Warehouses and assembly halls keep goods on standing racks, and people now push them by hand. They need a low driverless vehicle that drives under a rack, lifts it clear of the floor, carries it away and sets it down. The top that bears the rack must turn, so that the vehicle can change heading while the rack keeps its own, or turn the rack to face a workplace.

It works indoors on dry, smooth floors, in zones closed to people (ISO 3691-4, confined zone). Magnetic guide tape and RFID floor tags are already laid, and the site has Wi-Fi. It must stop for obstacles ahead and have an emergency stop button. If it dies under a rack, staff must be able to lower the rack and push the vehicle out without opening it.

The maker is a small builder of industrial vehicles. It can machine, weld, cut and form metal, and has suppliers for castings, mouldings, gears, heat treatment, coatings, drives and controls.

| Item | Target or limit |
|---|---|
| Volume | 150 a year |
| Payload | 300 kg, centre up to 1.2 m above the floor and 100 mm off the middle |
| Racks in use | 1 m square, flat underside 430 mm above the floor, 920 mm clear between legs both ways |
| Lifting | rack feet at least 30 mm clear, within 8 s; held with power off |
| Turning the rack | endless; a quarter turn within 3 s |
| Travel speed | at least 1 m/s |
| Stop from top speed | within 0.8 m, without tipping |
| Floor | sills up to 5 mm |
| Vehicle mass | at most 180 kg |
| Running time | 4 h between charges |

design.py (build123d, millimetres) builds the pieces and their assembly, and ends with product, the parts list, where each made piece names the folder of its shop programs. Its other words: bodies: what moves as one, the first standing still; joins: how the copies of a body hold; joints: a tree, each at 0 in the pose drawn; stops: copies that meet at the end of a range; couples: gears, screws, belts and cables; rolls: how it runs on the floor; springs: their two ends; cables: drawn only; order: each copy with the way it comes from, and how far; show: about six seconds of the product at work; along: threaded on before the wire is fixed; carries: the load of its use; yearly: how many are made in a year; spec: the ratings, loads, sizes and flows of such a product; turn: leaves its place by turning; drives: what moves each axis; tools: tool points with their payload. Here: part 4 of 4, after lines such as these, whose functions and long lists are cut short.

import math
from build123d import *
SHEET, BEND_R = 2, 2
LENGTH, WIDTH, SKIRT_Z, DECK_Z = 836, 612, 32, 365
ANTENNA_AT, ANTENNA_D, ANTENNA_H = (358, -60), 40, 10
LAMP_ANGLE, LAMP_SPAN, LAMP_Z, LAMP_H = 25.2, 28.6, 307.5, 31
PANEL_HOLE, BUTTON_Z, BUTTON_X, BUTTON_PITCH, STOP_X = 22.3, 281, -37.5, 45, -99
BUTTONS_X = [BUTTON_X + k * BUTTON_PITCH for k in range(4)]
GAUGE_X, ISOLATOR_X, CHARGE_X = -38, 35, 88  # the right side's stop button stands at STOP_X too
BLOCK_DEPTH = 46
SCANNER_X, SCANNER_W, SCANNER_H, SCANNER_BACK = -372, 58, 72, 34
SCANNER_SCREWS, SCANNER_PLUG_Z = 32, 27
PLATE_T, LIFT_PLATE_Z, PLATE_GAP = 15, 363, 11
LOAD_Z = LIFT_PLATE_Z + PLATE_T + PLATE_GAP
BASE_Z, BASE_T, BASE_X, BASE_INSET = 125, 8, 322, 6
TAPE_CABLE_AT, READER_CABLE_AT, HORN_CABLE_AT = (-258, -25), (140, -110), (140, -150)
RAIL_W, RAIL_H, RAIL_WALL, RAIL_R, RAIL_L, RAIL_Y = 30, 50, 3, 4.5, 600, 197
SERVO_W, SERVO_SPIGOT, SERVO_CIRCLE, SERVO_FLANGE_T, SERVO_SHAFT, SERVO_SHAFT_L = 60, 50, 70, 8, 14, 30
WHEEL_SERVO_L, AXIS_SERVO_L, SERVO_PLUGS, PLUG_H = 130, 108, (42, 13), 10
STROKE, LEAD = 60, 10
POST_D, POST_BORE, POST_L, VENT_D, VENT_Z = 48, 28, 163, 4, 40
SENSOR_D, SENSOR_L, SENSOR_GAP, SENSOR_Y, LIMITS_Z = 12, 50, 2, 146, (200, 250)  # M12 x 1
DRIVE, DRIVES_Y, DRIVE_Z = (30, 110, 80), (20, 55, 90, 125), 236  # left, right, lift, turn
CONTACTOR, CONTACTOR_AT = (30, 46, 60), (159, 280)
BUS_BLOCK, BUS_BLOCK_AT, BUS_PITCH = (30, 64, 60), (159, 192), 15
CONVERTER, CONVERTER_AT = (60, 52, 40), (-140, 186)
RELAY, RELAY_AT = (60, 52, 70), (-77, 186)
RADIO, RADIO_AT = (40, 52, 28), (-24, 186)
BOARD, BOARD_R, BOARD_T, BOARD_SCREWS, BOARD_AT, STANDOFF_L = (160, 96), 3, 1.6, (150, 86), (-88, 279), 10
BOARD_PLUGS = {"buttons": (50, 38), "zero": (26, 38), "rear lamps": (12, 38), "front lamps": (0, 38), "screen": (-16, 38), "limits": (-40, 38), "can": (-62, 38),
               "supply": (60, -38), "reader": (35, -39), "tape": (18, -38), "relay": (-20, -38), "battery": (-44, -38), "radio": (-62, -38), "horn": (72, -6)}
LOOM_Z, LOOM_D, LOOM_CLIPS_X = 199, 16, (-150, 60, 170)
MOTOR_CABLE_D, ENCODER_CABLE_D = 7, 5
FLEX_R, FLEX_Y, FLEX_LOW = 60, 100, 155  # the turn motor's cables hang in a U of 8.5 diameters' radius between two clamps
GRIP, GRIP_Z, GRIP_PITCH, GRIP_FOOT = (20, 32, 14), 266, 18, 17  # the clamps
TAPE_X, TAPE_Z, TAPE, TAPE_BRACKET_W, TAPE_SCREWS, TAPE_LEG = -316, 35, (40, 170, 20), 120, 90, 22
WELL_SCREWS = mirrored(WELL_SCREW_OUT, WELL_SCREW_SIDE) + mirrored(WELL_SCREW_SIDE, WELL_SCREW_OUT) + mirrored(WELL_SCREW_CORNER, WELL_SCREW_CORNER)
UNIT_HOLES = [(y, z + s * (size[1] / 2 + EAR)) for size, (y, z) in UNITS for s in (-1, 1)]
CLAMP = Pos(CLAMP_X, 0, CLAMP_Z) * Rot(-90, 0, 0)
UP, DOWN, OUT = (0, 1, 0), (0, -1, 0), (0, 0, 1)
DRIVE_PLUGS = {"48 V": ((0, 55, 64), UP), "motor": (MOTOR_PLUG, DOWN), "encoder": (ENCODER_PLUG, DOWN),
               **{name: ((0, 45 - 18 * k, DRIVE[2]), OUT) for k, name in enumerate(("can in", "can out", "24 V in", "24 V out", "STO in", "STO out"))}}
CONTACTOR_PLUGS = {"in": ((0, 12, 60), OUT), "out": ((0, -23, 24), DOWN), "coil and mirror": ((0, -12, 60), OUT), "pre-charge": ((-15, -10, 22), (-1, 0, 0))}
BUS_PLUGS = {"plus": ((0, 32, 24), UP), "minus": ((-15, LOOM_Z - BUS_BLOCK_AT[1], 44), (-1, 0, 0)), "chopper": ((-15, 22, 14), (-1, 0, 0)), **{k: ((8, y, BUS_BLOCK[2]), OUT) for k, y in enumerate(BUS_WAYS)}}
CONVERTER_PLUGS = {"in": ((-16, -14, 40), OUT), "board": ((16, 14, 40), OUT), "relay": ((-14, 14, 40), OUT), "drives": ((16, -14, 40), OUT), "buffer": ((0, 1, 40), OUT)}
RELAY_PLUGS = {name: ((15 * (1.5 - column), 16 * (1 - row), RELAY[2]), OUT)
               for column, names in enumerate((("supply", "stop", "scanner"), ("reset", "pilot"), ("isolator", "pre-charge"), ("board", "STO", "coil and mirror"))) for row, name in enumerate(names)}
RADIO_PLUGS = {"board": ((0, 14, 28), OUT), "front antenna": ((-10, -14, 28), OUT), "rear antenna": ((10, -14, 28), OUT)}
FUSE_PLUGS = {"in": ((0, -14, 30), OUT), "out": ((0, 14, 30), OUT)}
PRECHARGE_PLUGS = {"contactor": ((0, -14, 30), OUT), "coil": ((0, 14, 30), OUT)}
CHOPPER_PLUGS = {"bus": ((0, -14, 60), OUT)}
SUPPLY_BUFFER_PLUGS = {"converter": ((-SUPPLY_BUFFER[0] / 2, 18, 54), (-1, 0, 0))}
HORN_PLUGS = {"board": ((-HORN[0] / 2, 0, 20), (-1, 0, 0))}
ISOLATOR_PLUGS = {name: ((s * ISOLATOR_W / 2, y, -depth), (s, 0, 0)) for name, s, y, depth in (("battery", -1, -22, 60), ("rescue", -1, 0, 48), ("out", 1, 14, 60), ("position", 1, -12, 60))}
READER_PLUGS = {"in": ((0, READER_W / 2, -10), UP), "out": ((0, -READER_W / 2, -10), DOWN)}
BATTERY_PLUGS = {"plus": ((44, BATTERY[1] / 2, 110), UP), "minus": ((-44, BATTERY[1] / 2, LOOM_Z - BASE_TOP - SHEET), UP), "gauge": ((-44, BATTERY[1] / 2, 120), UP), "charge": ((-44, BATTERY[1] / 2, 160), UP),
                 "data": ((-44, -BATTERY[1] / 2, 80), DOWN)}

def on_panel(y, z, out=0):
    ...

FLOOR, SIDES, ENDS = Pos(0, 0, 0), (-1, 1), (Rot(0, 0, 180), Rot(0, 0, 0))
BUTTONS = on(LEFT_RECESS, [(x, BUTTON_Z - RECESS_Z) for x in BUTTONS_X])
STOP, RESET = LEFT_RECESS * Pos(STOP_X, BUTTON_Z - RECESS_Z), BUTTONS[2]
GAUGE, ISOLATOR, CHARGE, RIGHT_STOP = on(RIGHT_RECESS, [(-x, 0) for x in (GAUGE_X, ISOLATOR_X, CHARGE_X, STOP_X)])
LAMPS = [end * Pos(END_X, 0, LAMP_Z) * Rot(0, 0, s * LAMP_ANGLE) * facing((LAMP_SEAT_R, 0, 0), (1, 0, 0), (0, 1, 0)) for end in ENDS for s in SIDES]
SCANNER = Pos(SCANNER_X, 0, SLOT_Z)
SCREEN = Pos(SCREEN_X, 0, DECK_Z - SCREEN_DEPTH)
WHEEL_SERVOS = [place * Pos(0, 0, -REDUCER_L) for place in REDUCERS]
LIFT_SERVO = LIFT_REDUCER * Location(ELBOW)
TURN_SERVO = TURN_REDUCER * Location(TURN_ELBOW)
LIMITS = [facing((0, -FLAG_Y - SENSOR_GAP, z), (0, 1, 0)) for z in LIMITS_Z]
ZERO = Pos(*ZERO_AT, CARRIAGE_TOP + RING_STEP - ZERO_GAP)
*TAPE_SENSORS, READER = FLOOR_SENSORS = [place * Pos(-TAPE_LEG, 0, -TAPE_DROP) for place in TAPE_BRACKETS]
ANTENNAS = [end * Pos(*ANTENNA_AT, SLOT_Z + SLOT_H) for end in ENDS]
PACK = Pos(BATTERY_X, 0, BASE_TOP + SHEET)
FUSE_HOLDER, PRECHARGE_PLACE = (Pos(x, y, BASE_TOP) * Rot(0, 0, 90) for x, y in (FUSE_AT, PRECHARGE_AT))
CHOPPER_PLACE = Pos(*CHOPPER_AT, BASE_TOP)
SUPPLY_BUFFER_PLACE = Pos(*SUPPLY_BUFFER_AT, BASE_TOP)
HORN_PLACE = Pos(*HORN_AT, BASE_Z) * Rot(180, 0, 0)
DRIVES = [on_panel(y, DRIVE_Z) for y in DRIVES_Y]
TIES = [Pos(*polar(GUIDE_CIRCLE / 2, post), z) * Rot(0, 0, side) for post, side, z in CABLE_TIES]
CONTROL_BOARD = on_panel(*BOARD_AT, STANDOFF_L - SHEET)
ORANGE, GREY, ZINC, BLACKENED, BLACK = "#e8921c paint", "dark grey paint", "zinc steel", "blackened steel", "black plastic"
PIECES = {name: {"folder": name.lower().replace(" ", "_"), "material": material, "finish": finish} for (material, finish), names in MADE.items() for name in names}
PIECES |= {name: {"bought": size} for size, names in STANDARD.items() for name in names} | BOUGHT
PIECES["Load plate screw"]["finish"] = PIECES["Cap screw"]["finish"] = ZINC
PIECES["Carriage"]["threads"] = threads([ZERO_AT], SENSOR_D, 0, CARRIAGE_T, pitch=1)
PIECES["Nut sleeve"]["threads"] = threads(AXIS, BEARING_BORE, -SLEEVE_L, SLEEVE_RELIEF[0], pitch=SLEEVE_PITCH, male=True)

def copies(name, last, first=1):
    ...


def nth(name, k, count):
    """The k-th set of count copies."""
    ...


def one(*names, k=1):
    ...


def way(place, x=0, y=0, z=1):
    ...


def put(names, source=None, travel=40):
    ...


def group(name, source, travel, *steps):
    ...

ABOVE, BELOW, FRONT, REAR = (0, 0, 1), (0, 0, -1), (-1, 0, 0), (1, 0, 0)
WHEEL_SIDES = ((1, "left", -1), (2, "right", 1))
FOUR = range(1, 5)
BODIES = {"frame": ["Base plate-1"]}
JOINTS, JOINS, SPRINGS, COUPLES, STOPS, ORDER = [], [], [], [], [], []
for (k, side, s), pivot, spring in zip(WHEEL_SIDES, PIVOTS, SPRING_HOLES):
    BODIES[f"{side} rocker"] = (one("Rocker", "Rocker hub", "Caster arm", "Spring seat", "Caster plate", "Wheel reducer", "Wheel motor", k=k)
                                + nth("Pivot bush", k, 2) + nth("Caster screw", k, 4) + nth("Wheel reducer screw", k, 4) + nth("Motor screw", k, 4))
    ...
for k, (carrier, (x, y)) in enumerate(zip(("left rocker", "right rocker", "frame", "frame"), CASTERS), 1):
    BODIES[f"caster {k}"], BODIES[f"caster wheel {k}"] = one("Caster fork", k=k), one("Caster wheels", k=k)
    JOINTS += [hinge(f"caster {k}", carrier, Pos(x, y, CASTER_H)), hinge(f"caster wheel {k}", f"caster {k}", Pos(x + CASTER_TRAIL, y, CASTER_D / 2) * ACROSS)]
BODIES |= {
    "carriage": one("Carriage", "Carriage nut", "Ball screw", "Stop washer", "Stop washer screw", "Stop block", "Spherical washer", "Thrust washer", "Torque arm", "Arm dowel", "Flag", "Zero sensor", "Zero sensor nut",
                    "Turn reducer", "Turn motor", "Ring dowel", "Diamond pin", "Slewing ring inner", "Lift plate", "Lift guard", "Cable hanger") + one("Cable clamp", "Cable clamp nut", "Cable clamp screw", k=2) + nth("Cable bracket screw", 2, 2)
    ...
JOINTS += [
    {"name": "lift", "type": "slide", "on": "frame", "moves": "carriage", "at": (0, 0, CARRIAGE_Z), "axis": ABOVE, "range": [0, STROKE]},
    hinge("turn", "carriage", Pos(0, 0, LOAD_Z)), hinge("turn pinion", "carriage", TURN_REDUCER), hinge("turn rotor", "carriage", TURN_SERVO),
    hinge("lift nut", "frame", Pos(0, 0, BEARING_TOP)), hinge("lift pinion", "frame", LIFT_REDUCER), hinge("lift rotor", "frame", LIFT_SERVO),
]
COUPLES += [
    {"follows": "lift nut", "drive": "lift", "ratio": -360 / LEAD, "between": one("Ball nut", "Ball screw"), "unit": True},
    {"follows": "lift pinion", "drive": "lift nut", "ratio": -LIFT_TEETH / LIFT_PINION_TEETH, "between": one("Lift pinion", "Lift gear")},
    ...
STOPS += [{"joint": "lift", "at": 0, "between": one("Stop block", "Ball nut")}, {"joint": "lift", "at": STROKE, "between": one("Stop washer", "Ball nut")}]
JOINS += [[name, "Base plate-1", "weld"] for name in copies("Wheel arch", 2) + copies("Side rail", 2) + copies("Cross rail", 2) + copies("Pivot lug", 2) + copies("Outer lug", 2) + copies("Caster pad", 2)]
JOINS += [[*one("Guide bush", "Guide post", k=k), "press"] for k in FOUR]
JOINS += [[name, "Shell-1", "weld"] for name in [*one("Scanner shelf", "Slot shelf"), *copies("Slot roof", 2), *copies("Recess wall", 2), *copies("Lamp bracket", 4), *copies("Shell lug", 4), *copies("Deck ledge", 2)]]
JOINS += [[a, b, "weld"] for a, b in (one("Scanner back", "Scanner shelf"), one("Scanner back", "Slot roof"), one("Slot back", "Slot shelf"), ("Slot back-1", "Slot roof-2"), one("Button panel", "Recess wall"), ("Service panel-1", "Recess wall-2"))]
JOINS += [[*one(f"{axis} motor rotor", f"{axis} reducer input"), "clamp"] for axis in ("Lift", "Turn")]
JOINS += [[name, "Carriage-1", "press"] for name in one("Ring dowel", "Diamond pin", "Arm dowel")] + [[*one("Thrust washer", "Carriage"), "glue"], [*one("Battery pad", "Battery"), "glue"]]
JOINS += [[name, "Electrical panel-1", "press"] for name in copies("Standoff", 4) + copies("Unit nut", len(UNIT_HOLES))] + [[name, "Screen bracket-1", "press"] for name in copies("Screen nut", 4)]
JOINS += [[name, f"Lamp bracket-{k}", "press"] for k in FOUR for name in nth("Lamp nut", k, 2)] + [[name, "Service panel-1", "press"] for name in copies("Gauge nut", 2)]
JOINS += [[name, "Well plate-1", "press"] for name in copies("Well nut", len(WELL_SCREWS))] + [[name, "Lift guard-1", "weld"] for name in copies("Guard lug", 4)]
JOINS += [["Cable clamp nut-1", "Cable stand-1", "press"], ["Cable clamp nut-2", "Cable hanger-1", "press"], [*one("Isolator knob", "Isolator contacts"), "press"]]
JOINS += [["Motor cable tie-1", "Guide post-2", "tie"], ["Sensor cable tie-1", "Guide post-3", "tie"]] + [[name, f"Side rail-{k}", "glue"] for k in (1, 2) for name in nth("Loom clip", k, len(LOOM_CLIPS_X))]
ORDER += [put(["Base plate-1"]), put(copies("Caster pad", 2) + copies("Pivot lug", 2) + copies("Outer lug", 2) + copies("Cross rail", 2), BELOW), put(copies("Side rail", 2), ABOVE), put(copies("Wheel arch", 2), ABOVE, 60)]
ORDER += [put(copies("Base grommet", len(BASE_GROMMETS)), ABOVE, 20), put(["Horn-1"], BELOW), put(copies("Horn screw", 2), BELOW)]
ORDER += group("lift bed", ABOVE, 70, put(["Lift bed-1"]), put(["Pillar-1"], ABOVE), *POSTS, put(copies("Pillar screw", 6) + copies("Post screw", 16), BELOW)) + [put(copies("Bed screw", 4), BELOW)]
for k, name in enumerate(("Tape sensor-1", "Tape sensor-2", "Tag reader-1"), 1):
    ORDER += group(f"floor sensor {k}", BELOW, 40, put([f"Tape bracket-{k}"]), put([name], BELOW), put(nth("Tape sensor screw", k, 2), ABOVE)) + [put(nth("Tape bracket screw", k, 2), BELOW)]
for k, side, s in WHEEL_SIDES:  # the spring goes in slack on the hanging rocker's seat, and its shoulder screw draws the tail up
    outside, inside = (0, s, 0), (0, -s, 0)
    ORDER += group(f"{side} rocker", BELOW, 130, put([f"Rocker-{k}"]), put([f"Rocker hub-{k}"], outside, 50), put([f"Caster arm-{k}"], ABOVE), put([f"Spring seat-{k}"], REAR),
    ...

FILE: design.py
ORDER += group("sleeve", ABOVE, 70, put(["Nut sleeve-1"]), *(put(one("Lift bearing inner", "Lift bearing outer", k=k), BELOW, 60) for k in (1, 2)), put(["Bearing nut-1"], BELOW))
ORDER += group("lift drive", ABOVE, 180, put(["Lift deck-1"]), put(one("Lift reducer", "Lift reducer output", "Lift reducer input"), BELOW, 50), put(nth("Reducer screw", 1, 4), ABOVE),
               put(one("Lift motor", "Lift motor rotor"), way(LIFT_SERVO, z=-1), 50), put(nth("Motor screw", 3, 4), way(LIFT_SERVO, z=-1), 120), put(["Clamp screw-3"], way(LIFT_SERVO * CLAMP)),
               put(["Lift pinion-1"], ABOVE), put(["Pinion washer-1"], ABOVE), put(["Lift pinion screw-1"], ABOVE))
ORDER += [put(copies("Lift deck screw", 6), ABOVE), put(["Lift gear-1"], ABOVE)]
ORDER += group("ball screw", ABOVE, 170, put(one("Ball screw", "Ball nut")), put(["Stop washer-1"], BELOW), put(["Stop washer screw-1"], BELOW))
ORDER += [put(copies("Ball nut screw", 6), ABOVE, 50), put(["Stop block-1"], ABOVE, 60), put(["Spherical washer-1"], ABOVE, 60), put(copies("Guide shaft", 4), ABOVE, 160)]
GRIP_STEPS = [[put([bracket]), put([f"Cable clamp nut-{k}"], FRONT), put([f"Cable clamp-{k}"], REAR), put([f"Cable clamp screw-{k}"], REAR)] for k, bracket in enumerate(one("Cable stand", "Cable hanger"), 1)]
ORDER += group("cable stand", ABOVE, 40, *GRIP_STEPS[0][:2]) + [put(nth("Cable bracket screw", 1, 2), ABOVE), *GRIP_STEPS[0][2:]]
ORDER += [put(["Limit bracket-1"], ABOVE), put(copies("Limit bracket screw", 2), ABOVE)]
for k in (1, 2):
    ORDER += [put([f"Limit sensor-{k}"], (0, -1, 0)), put([f"Limit sensor nut-{2 * k - 1}"], (0, 1, 0), 28), put([f"Limit sensor nut-{2 * k}"], (0, -1, 0))]
ORDER += group("carriage", ABOVE, 200, put(["Carriage-1"]), put(one("Ring dowel", "Diamond pin", "Arm dowel"), ABOVE), put(one("Flag", "Thrust washer"), BELOW), put(copies("Flag screw", 2), BELOW),
               *group("cable hanger", BELOW, 40, *GRIP_STEPS[1]), put(nth("Cable bracket screw", 2, 2), BELOW),
               put(["Zero sensor-1"], BELOW), put(["Zero sensor nut-1"], BELOW, 50), put(one("Turn reducer", "Turn reducer output", "Turn reducer input"), BELOW, 50), put(nth("Reducer screw", 2, 4), ABOVE),
               put(one("Turn motor", "Turn motor rotor"), way(TURN_SERVO, z=-1), 50), put(nth("Motor screw", 4, 4), way(TURN_SERVO, z=-1), 120), put(["Clamp screw-4"], way(TURN_SERVO * CLAMP)),
               put(["Turn pinion-1"], ABOVE), put(["Pinion washer-2"], ABOVE), put(["Turn pinion screw-1"], ABOVE))
ORDER += [put(["Torque arm-1"], ABOVE), put(["Carriage nut-1"], ABOVE), put(one("Slewing ring inner", "Slewing ring outer"), ABOVE, 50), put(copies("Ring screw", 8), ABOVE, 60), put(copies("Spacer", 4), ABOVE, 50)]
ORDER += [put(one("Fuse holder", "Pre-charge unit", "Brake chopper", "Supply buffer"), ABOVE, 70), put(copies("Fuse holder screw", 2) + copies("Base unit screw", 6), ABOVE)]
ORDER += [put([name], ABOVE, 210) for name in one("Battery tray", "Battery", "Battery pad", "Battery strap")] + [put(copies("Strap screw", 2), ABOVE)]
ORDER += [put(copies("Loom clip", 2 * len(LOOM_CLIPS_X)), ABOVE), {"put": one("Motor cable tie", "Sensor cable tie"), "in_place": "tied"}]
ORDER += group("guard", ABOVE, 100, put(["Lift guard-1"]), put(copies("Guard lug", 4), ABOVE))
ORDER += [put(names, ABOVE) for names in (["Lift plate-1"], copies("Cap", 4), copies("Cap screw", 4), ["Spider-1"], copies("Spider screw", 8))]
ORDER += group("shell", ABOVE, 380, put(["Shell-1"]), put(one("Scanner shelf", "Slot roof"), REAR), put(["Scanner back-1"], REAR), put(["Slot shelf-1", "Slot roof-2"], FRONT), put(["Slot back-1"], FRONT),
               put(["Recess wall-1", *one("Shell lug"), "Shell lug-3"], (0, 1, 0)), put(["Button panel-1"], (0, 1, 0)), put(["Recess wall-2", "Shell lug-2", "Shell lug-4"], (0, -1, 0)), put(["Service panel-1"], (0, -1, 0)), put(copies("Gauge nut", 2), (0, -1, 0)),
               *(put(names, way(lamp, z=-1)) for k, lamp in enumerate(LAMPS, 1) for names in ([f"Lamp bracket-{k}"], nth("Lamp nut", k, 2))), put(copies("Deck ledge", 2), ABOVE),
               *(put(names, way(lamp)) for k, lamp in enumerate(LAMPS, 1) for names in ([f"Lamp-{k}"], nth("Lamp screw", k, 2))),
               *({"put": [f"Antenna-{k}"], "path": [(0, 0, -15), (s * 90, 0, 0)]} for k, s in enumerate(SIDES, 1)), put(copies("Antenna nut", 2), ABOVE),
               put(["Scanner grommet-1"], REAR, 20), put(["Laser scanner-1"], FRONT, 90), put(copies("Scanner screw", 4), BELOW), put(copies("Legend plate", 4), (0, -1, 0)),
               *(put(one("Button body", "Button bezel", k=k) + [f"{colour} lens-1"], (0, -1, 0), 50) for k, colour in enumerate(("Green", "Red", "Yellow", "White"), 1)),
               put(one("Stop button body", "Stop button head"), (0, -1, 0), 50), put(copies("Button contacts", 3) + one("Reset contacts", "Stop contacts"), (0, 1, 0)),
               put(one("Isolator bezel", "Charge socket", "Battery gauge") + one("Stop button body", "Stop button head", k=2), (0, 1, 0), 50),
               put(one("Isolator contacts", "Charge socket nut") + ["Stop contacts-2"], (0, -1, 0)),
               put(copies("Gauge screw", 2) + copies("Isolator screw", 4) + ["Isolator knob-1"], (0, 1, 0)))
ORDER += [put(copies("Eye bolt", 4), ABOVE)]
ORDER += [{"group": "panel", "steps": [put(["Electrical panel-1"]), put(copies("Standoff", 4) + copies("Unit nut", len(UNIT_HOLES)), REAR), put(["Edge strip-1"], REAR, 20), put(["Control board-1"], FRONT), put(copies("Board screw", 4), FRONT),
                                       put(copies("Servo drive", 4) + one("Contactor", "Bus block", "Converter", "Safety relay", "Radio"), FRONT), put(copies("Unit screw", len(UNIT_HOLES)), FRONT, 90)]},
          {"put": ["@panel"], "path": [(-7, 0, 0), (0, 0, 270)]}, put(copies("Panel screw", 3), ABOVE)]
ORDER += group("deck", ABOVE, 80, put(["Screen bracket-1"]), put(copies("Screen nut", 4), BELOW), put(one("Screen", "Screen glass"), ABOVE, 50), put(copies("Screen screw", 4), BELOW), put(["Deck-1"], ABOVE), put(["Well plate-1"], BELOW), put(copies("Well nut", len(WELL_SCREWS)), BELOW), put(copies("Deck screw", 16), ABOVE))
ORDER += [put(names, ABOVE) for names in (copies("Deck screw", 20, 17), ["Load plate-1"], copies("Load plate screw", 4))]  # these eight screws open the way to battery, fuse, eye bolts and the panel with board and drives

# ---- Electrics
# 48 V (63 A; both wheels at their peak take 51 A): battery, fuse, isolator (80 A), contactor (80 A) and bus block, by 10 mm2 cores. From the bus block each drive has a fuse and a flat twin lead of its own,
# 4 mm2: 30 A for a wheel (26 A at its peak), 15 A for lift and turn. The gauge goes to the battery's own protected port.
# The charging socket's five poles: plus and the common minus to the battery's protected charging port, a rescue plus to the isolator, and a pilot pair to the safety relay, which every plug bridges.
# The pre-charge unit bridges the contactor for 1 s before it closes (1.8 A at most). The chopper on the bus block takes what the motors feed back above 59 V: 235 J in a laden stop.
# 24 V (5 A): the converter, fed ahead of the contactor by 4 mm2 cores, supplies the control board (1 A), the safety relay with scanner and coils (0.5 A) and, by a lead from drive to drive,
# the drives' logic and encoders (1 A) and the four brakes (1.2 A). If the battery is cut off, a buffer on the converter's output carries these 3.7 A for 2 s, and the wheels' drives ramp down on what their motors feed back; the lift's drive trips and closes its brake at once.
# No stop switches the 24 V off, and the encoders are absolute, so no axis loses its place. 3.3 V (0.5 A): the board's own regulator.
# Servo drives 1 to 4 (12 A, 30 A peak) run the left, right, lift and turn motors: one cable for the phases and the 24 V brake, which the drive releases, and one for the encoder. CAN links them to the board.
# The STO lead runs from the safety relay through all four drives: two torque-off channels for the wheels and two for lift and turn, the wheel brakes' release, and the wheels' encoder signals for the speed monitor.
# Stop buttons, one on each side, in series: the drives ramp down at 1.2 m/s2, or with the lift up from 1 m/s at 0.9 m/s2; after 1.2 s the relay opens all STO channels and the contactor, and the brakes close. The relay stays off, as it does after power-up, until the yellow button,
# whose second contact goes straight to its monitored reset input, is pressed and let go with both mushrooms out and the contactor's mirror contact closed.
# While a plug bridges the pilot pair, the relay holds the wheels in STO.
# Scanner: the board picks a set of fields by three 24 V high-side lines to the relay (travel, bend, under a rack, docking), and the relay holds the wheels to that set's speed. The warning field slows the vehicle;
# the stop field stops it by ramp and STO, with the contactor closed, and it goes on by itself 2 s after the field is clear. In reverse and on the spot the limit is 0.3 m/s, with horn and lamps.
# The scanner finds obstacles and is no protective device for people: the vehicle is for zones that are closed to them (ISO 3691-4, confined zone).
# Isolator: off, run, push and rescue. Push keeps STO and contactor open and releases the wheel brakes. Rescue cuts the battery and its fuse off and feeds the vehicle from a portable 48 V pack
# on the charging socket: the wheels stay in STO with their brakes released, and the lift comes down while the white button is held.
# The board reads the four buttons, the three proximity sensors and the relay's four states (warning, field clear, stopped, plugged in), and switches the buttons' lights, the four lamps and the horn.
# It has three biased RS-485 ports with TVS arrays at their sockets: one for the tape sensors and the tag reader, one for the screen and the battery's BMS (charge, heat, faults; at 20 % it goes to be charged), and one for the radio.
# The limit sensors switch 6 and 4 mm before the ends of the stroke; from there the lift creeps on its encoder. The radio has an antenna in each end slot.
RED_CORE, BLUE_CORE, MOTOR_CABLE, ENCODER_CABLE, SIGNAL_CABLE, SAFETY_CABLE = "#b42018 plastic", "#203c9c plastic", "#e06c10 plastic", "#2c8c40 plastic", "#6c7074 plastic", "#e6c414 plastic"
POWER_Y, SIGNAL_Y, BAY_X, UNDER_Z = RAIL_Y + 3, 2 - RAIL_Y, -302, 64  # the looms' lanes
SCREEN_LOOP = [(-372, y, z) for y, z in ((0, 303), (0, 215), (-50, 215), (-50, 317))]  # slack in the screen's lead: the deck is lifted to reach its plug


def end(place, at=(0, 0, 0), toward=OUT, height=0):
    """Where a cable leaves a part, and which way."""
    direction = Vector(way(place, *toward))
    return (place * Pos(*at)).position + direction * height, direction


def socket(place, sockets, name):
    return end(place, *sockets[name], 6)


def board(name, beside=0):
    return end(CONTROL_BOARD, (BOARD_PLUGS[name][0] + beside, BOARD_PLUGS[name][1], BOARD_T))


def isolator(name):
    return end(ISOLATOR * Pos(0, 0, -SHEET), *ISOLATOR_PLUGS[name], -1)


def motor_socket(place, length, k):
    return end(place, (SERVO_W / 2 + PLUG_H, 0, SERVO_PLUGS[k] - length), (1, 0, 0))


def tied(k, out, beside, z):
    """A point at height z on a cable that tie k holds to its post."""
    x, y, _ = (TIES[k] * Pos(POST_D / 2 + out, beside)).position
    return x, y, z


def cable(d, finish, start, out, via, back, stop, body="frame", rides=0, loop=False):
    """From start straight out by so much, along the corners via, and straight into stop; every corner is rounded. The last corners (rides) move with body.
    With loop, the last fixed corner and the first that rides make one half circle."""
    route = [start[0], *([start[0] + start[1] * out] if out else []), *map(Vector, via), *([stop[0] + stop[1] * back] if back else []), stop[0]]
    ways = [(b - a).normalized() for a, b in zip(route, route[1:])]
    through, first = [("frame", route[0], ways[0])], len(route) - 1 - rides
    for k, (corner, before, after) in enumerate(zip(route[1:], ways, ways[1:]), 1):
        radius = (route[first] - route[first - 1]).length / 2 if loop and k in (first - 1, first) else 3.2 * d
        lead, carrier = radius * math.tan(math.radians(before.get_angle(after)) / 2), body if k >= first else "frame"
        if not (loop and k == first):
            through += [(carrier, corner - before * lead, before)]
        through += [(carrier, corner + after * lead, after)]
    through += [(body, route[-1], ways[-1])]
    return {"d": d, "finish": finish, "through": [[name, [round(v, 1) for v in point], [round(v, 3) for v in direction]] for name, point, direction in through]}


CONTACTOR_PLACE, BUS, CONVERTER_PLACE, RELAY_PLACE, RADIO_PLACE = (on_panel(*at) for at in (CONTACTOR_AT, BUS_BLOCK_AT, CONVERTER_AT, RELAY_AT, RADIO_AT))
BEHIND = (0, 0, -1)
BLOCK_BACK = -SHEET - BLOCK_DEPTH
CHAINS = ((4, "#6c3c94 plastic", "can"), (4, BLACK, "24 V"), (5, SAFETY_CABLE, "STO"))
TAPE_PLUG = (0, -TAPE[1] / 2 + 12, 0)
CABLES = [
    cable(7, RED_CORE, socket(PACK, BATTERY_PLUGS, "plus"), 70, [], 76, socket(FUSE_HOLDER, FUSE_PLUGS, "in")),
    cable(7, RED_CORE, socket(FUSE_HOLDER, FUSE_PLUGS, "out"), 56, [(180, 218, 225)], 45, isolator("battery")),
    cable(7, RED_CORE, isolator("out"), 30, [(-90, POWER_Y + 5, 292), (-290, POWER_Y + 5, 292)], 24, socket(CONTACTOR_PLACE, CONTACTOR_PLUGS, "in")),
    cable(7, RED_CORE, socket(CONTACTOR_PLACE, CONTACTOR_PLUGS, "out"), 0, [], 0, socket(BUS, BUS_PLUGS, "plus")),
    cable(7, BLUE_CORE, socket(PACK, BATTERY_PLUGS, "minus"), 41, [(-170, RAIL_Y, LOOM_Z)], 27, socket(BUS, BUS_PLUGS, "minus")),
    *(cable(6, BLACK, socket(BUS, BUS_PLUGS, k), 52 - 8 * k, [(8 * k - 318, 151, 319)], 22, socket(drive, DRIVE_PLUGS, "48 V")) for k, drive in enumerate(DRIVES)),
    cable(4, BLACK, socket(CONTACTOR_PLACE, CONTACTOR_PLUGS, "pre-charge"), 60, [], 0, socket(PRECHARGE_PLACE, PRECHARGE_PLUGS, "contactor")),
    cable(6, BLACK, socket(BUS, BUS_PLUGS, "chopper"), 34, [(-140, 214, 221)], 22, socket(CHOPPER_PLACE, CHOPPER_PLUGS, "bus")),
    cable(7, BLACK, end(CHARGE, (-3, 5, -26), BEHIND), 36, [], 66, socket(PACK, BATTERY_PLUGS, "charge")),
    cable(4, RED_CORE, end(CHARGE, (5, 0, -26), BEHIND), 24, [], 0, isolator("rescue")),
    cable(3, SAFETY_CABLE, end(CHARGE, (0, -6, -26), BEHIND), 56, [(-120, 202, 272), (-160, 202, 246), (-300, 202, 246), (-346, 166, 238), (-346, -84.5, 238), (-346, -84.5, 202)], 30, socket(RELAY_PLACE, RELAY_PLUGS, "pilot")),
    cable(3, BLACK, end(GAUGE, (0, 0, -20), BEHIND), 20, [(GAUGE_X, 244, 232), (-20, 194, 232), (150, 194, 232)], 38, socket(PACK, BATTERY_PLUGS, "gauge")),
    cable(4, SIGNAL_CABLE, socket(PACK, BATTERY_PLUGS, "data"), 47, [(184, -202.8, LOOM_Z), (-160, -202.8, LOOM_Z), (-200, -208, LOOM_Z), (-272, -208, LOOM_Z), (-272, -208, 232), (-272, -70, 232)], 62.4, board("battery")),
    cable(4, RED_CORE, end(CONTACTOR_PLACE, (-3, 17, CONTACTOR[2]), OUT, 6), 58, [(-298, 170, 156), (-320, -100, 156)], 60, end(CONVERTER_PLACE, (-19, -14, CONVERTER[2]), OUT, 6)),
    cable(4, BLUE_CORE, end(BUS, (-15, 7, 49), (-1, 0, 0), 6), 14, [(-314, 194, LOOM_Z), (-319, 160, 150), (-314, -100, 150)], 54, end(CONVERTER_PLACE, (-13, -14, CONVERTER[2]), OUT, 6)),
    cable(4, BLACK, socket(CONVERTER_PLACE, CONVERTER_PLUGS, "board"), 20, [], 56, board("supply")),
    cable(4, BLACK, socket(CONVERTER_PLACE, CONVERTER_PLUGS, "buffer"), 16, [(-262, -239, 187)], 0, socket(SUPPLY_BUFFER_PLACE, SUPPLY_BUFFER_PLUGS, "converter")),
    cable(4, BLACK, socket(CONVERTER_PLACE, CONVERTER_PLUGS, "relay"), 46, [], 16, socket(RELAY_PLACE, RELAY_PLUGS, "supply")),
    cable(4, BLACK, socket(CONVERTER_PLACE, CONVERTER_PLUGS, "drives"), 66, [(-312, -154, 245)], 20, socket(DRIVES[0], DRIVE_PLUGS, "24 V in")),
    cable(4, SIGNAL_CABLE, socket(RELAY_PLACE, RELAY_PLUGS, "board"), 16, [], 82, board("relay")),
    cable(5, SAFETY_CABLE, socket(RELAY_PLACE, RELAY_PLUGS, "STO"), 30, [], 20, socket(DRIVES[0], DRIVE_PLUGS, "STO in")),
    cable(4, SAFETY_CABLE, socket(RELAY_PLACE, RELAY_PLUGS, "coil and mirror"), 42, [(-318, -10, 200), (-332, 140, 268)], 66, socket(CONTACTOR_PLACE, CONTACTOR_PLUGS, "coil and mirror")),
    cable(3, SIGNAL_CABLE, socket(RELAY_PLACE, RELAY_PLUGS, "pre-charge"), 38, [(-334, -60, 224), (-334, 180, 224)], 55, socket(PRECHARGE_PLACE, PRECHARGE_PLUGS, "coil")),
    cable(3, SIGNAL_CABLE, isolator("position"), 22, [(-120, 214, 266), (-160, 214, 240), (-300, 214, 240), (-340, 170, 232), (-340, -69.5, 232)], 24, socket(RELAY_PLACE, RELAY_PLUGS, "isolator")),
    cable(4, SIGNAL_CABLE, end(STOP, (0, 0, BLOCK_BACK), BEHIND), 16, [(STOP_X, -220, 194), (BAY_X + 6, -220, 194)], 20, socket(RELAY_PLACE, RELAY_PLUGS, "stop")),
    cable(3, SIGNAL_CABLE, end(RIGHT_STOP, (0, 0, BLOCK_BACK), BEHIND), 14, [(-150, 222, 252), (-300, 222, 252), (-352, 166, 244), (-352, -166, 244), (-300, -222, 252), (-150, -222, 252)], 14,
          end(STOP, (-9, 0, BLOCK_BACK), BEHIND)),
    cable(3, SAFETY_CABLE, end(RESET, (0, -9, BLOCK_BACK), BEHIND), 22, [(BUTTONS_X[2], -214, 212), (BAY_X - 4, -214, 212)], 30, socket(RELAY_PLACE, RELAY_PLUGS, "reset")),
    cable(3, BLACK, socket(HORN_PLACE, HORN_PLUGS, "board"), 15, [(*HORN_CABLE_AT, BASE_Z - 20), (*HORN_CABLE_AT, LOOM_Z - 3), *((x, 5 - RAIL_Y, LOOM_Z - 3) for x in (120, -226)), (-226, 5 - RAIL_Y, 273)], 16.4, board("horn")),
    cable(5, BLACK, end(SCANNER, (SCANNER_BACK, 0, SCANNER_PLUG_Z), (1, 0, 0), 6), 30, [(BAY_X, -70, 140)], 26, socket(RELAY_PLACE, RELAY_PLUGS, "scanner")),
    cable(4, SIGNAL_CABLE, socket(RADIO_PLACE, RADIO_PLUGS, "board"), 18, [], 42, board("radio")),
    cable(3, BLACK, end(ANTENNAS[0], height=ANTENNA_H), 14, [(-326, 40, 200), (-300, 0, 172)], 50, socket(RADIO_PLACE, RADIO_PLUGS, "front antenna")),
    cable(3, BLACK, end(ANTENNAS[1], height=ANTENNA_H), 12, [(318, -180, 209), (300, -RAIL_Y, LOOM_Z - 5.5), (-278, -RAIL_Y, LOOM_Z - 5.5), (-278, -RAIL_Y, 222), (-278, -34, 222)], 44, socket(RADIO_PLACE, RADIO_PLUGS, "rear antenna")),
    cable(4, CHAINS[0][1], board("can"), 20, [(-250, 2, 317), (-302, 2, 310)], 16, socket(DRIVES[0], DRIVE_PLUGS, "can in")),
    *(cable(d, finish, socket(a, DRIVE_PLUGS, f"{name} out"), 17, [], 17, socket(b, DRIVE_PLUGS, f"{name} in")) for d, finish, name in CHAINS for a, b in zip(DRIVES, DRIVES[1:])),
    cable(4, SIGNAL_CABLE, end(TAPE_SENSORS[0], TAPE_PLUG, OUT, 6), 29, [(-296, -73, 90), (*TAPE_CABLE_AT, 90), (*TAPE_CABLE_AT, 149), *((TAPE_CABLE_AT[0], -112, z) for z in (149, 216))], 48, board("tape")),
    cable(4, SIGNAL_CABLE, socket(READER, READER_PLUGS, "in"), 20, [(*READER_CABLE_AT, 60), (*READER_CABLE_AT, LOOM_Z + 5), *((x, 1 - RAIL_Y, LOOM_Z + 5) for x in (READER_CABLE_AT[0], -234)), (-234, -174, 224)], 24.4, board("reader")),
    cable(4, SIGNAL_CABLE, socket(READER, READER_PLUGS, "out"), 20, [(290, 81, 80)], 19, end(TAPE_SENSORS[1], TAPE_PLUG, OUT, 6)),
    cable(4, SIGNAL_CABLE, end(SCREEN, toward=BEHIND, height=6), 24, SCREEN_LOOP, 36, board("screen")),
    *(cable(4, SIGNAL_CABLE, end(place, (0, 0, BLOCK_BACK), BEHIND), 20 + 4 * k, [(-230 - 4 * k, -216 + 4 * k, BUTTON_Z), (-230 - 4 * k, -216 + 4 * k, 317)], 20.4 + 4 * k, board("buttons", 9 - 6 * k)) for k, place in enumerate(BUTTONS)),
    *(cable(3, SIGNAL_CABLE, end(place, (0, 0, -SENSOR_L - 6), BEHIND), 18, [(-252 + 10 * k, SIGNAL_Y, z), (-252 + 10 * k, SIGNAL_Y, 290 - 6 * k), (-252 + 10 * k, -52 + 8 * k, 290 - 6 * k)], 42.4 - 10 * k, board("limits", 4 - 8 * k))
      for k, (place, z) in enumerate(zip(LIMITS, LIMITS_Z))),
    cable(3, SIGNAL_CABLE, board("zero"), 37.4, [(-247, -114, 297), (-247, -POWER_Y, 297), (-247, -POWER_Y, LOOM_Z + 2.5), (30, -POWER_Y, LOOM_Z + 2.5), (30, -POWER_Y, 280), tied(1, 2, 0, 280), tied(1, 2, 0, 175)],
          107, end(ZERO, (0, 0, -SENSOR_L - 6), BEHIND), "carriage", 1, loop=True),
    cable(3, BLACK, end(LAMPS[1], (0, 0, -5), BEHIND), 70, [], 45, board("front lamps", 1.5)),
    cable(3, BLACK, end(LAMPS[0], (0, 0, -5), BEHIND), 28, [(-330, -40, 290)], 54, board("front lamps", -1.5)),
    *(cable(3, BLACK, end(lamp, (0, 0, -5), BEHIND), 24 + 5 * k, [(334 - 5 * k, -162, LAMP_Z), *((x - 5 * k, 6 * k - POWER_Y, z) for x, z in ((286, LAMP_Z), (286, LOOM_Z - 2), (-258, LOOM_Z - 2), (-258, LAMP_Z)))],
            48.4 + 5 * k, board("rear lamps", 1.5 - 3 * k)) for k, lamp in enumerate(LAMPS[2:])),
]

for k, (d, finish, name) in enumerate(((MOTOR_CABLE_D, MOTOR_CABLE, "motor"), (ENCODER_CABLE_D, ENCODER_CABLE, "encoder"))):
    for n, side, s in WHEEL_SIDES:
        plug_in = motor_socket(WHEEL_SERVOS[n - 1], WHEEL_SERVO_L, k)
        CABLES += [cable(d, finish, socket(DRIVES[n - 1], DRIVE_PLUGS, name), 175 - UNDER_Z + 9 * k, [(-165, plug_in[0].Y - 22 * s, UNDER_Z - 9 * k)], 28, plug_in, f"{side} rocker", 1)]
    lane, beside = DRIVES_Y[2] - 7 + 14 * k, 8 * k - 4
    CABLES += [cable(d, finish, socket(DRIVES[2], DRIVE_PLUGS, name), 23, [(-168 - 12 * k, lane, 152), (-168 - 12 * k, lane, 246)], 25, motor_socket(LIFT_SERVO, AXIS_SERVO_L, k))]
    y, high = FLEX_Y + (k - 0.5) * GRIP_PITCH, 304 - 10 * k
    over = [tied(0, 3.6, -beside, 154), tied(0, 3.6, -beside, 254), tied(0, 14, -1.5 * beside, high), (-FLEX_R, y, high), (-FLEX_R, y, FLEX_LOW)]  # flexing servo cable, from the stand's clamp to the hanger's
    riding = [(FLEX_R, y, FLEX_LOW), (FLEX_R, y, high), (110 + 10 * k, y, high)]
    plug_in = motor_socket(TURN_SERVO, AXIS_SERVO_L, k)
    CABLES += [cable(d, finish, socket(DRIVES[3], DRIVE_PLUGS, name), 23, [(-170, lane + 35, 152), *over, *riding], high - plug_in[0].Z, plug_in, "carriage", len(riding) + 1, loop=True)]

product = {
    "name": "Under-rack lifting AGV with a turning load plate",
    "yearly": 150,
    "pieces": PIECES,
    "bodies": BODIES,
    "joins": JOINS,
    "joints": JOINTS,
    "springs": SPRINGS,
    "stops": STOPS,
    "couples": COUPLES,
    "rolls": {"along": FRONT, "wheels": [[f"{side} wheel", f"Tyre-{k}"] for k, side, _ in WHEEL_SIDES] + [[f"caster wheel {k}", f"Caster wheels-{k}"] for k in FOUR]},
    "drives": [  # each peak is the current limit set in its servo drive
        *({"joint": f"{side} wheel", "by": one("Wheel motor", "Wheel motor rotor", k=k), "rated": 23, "peak": 60, "speed": 900, "brake": True} for k, side, _ in WHEEL_SIDES),
        {"joint": "lift", "by": one("Lift motor", "Lift motor rotor"), "rated": 9000, "peak": 12000, "speed": 16.6, "brake": True},
        {"joint": "turn", "by": one("Turn motor", "Turn motor rotor"), "rated": 150, "peak": 300, "speed": 60, "brake": True},
    ],
    "tools": [{"on": "Load plate-1", "at": (0, 0, LOAD_Z + PLATE_T), "payload_kg": 300}],
    "carries": [{"on": ["Load plate-1"], "newtons": 2950}],
    "cables": CABLES,
    "order": ORDER,
    "show": [{"move": {"roll": 300}, "seconds": 1.2}, {"move": {"lift": STROKE}, "seconds": 1.5}, {"move": {"turn": 180}, "seconds": 2}, {"move": {"roll": 0}, "seconds": 1.2}, {"move": {"lift": 0}, "seconds": 1.2}],
    "spec": {"size": [LENGTH, WIDTH, LOAD_Z + PLATE_T], "grams": 170000, "volts": 48, "watts": 1250},
}
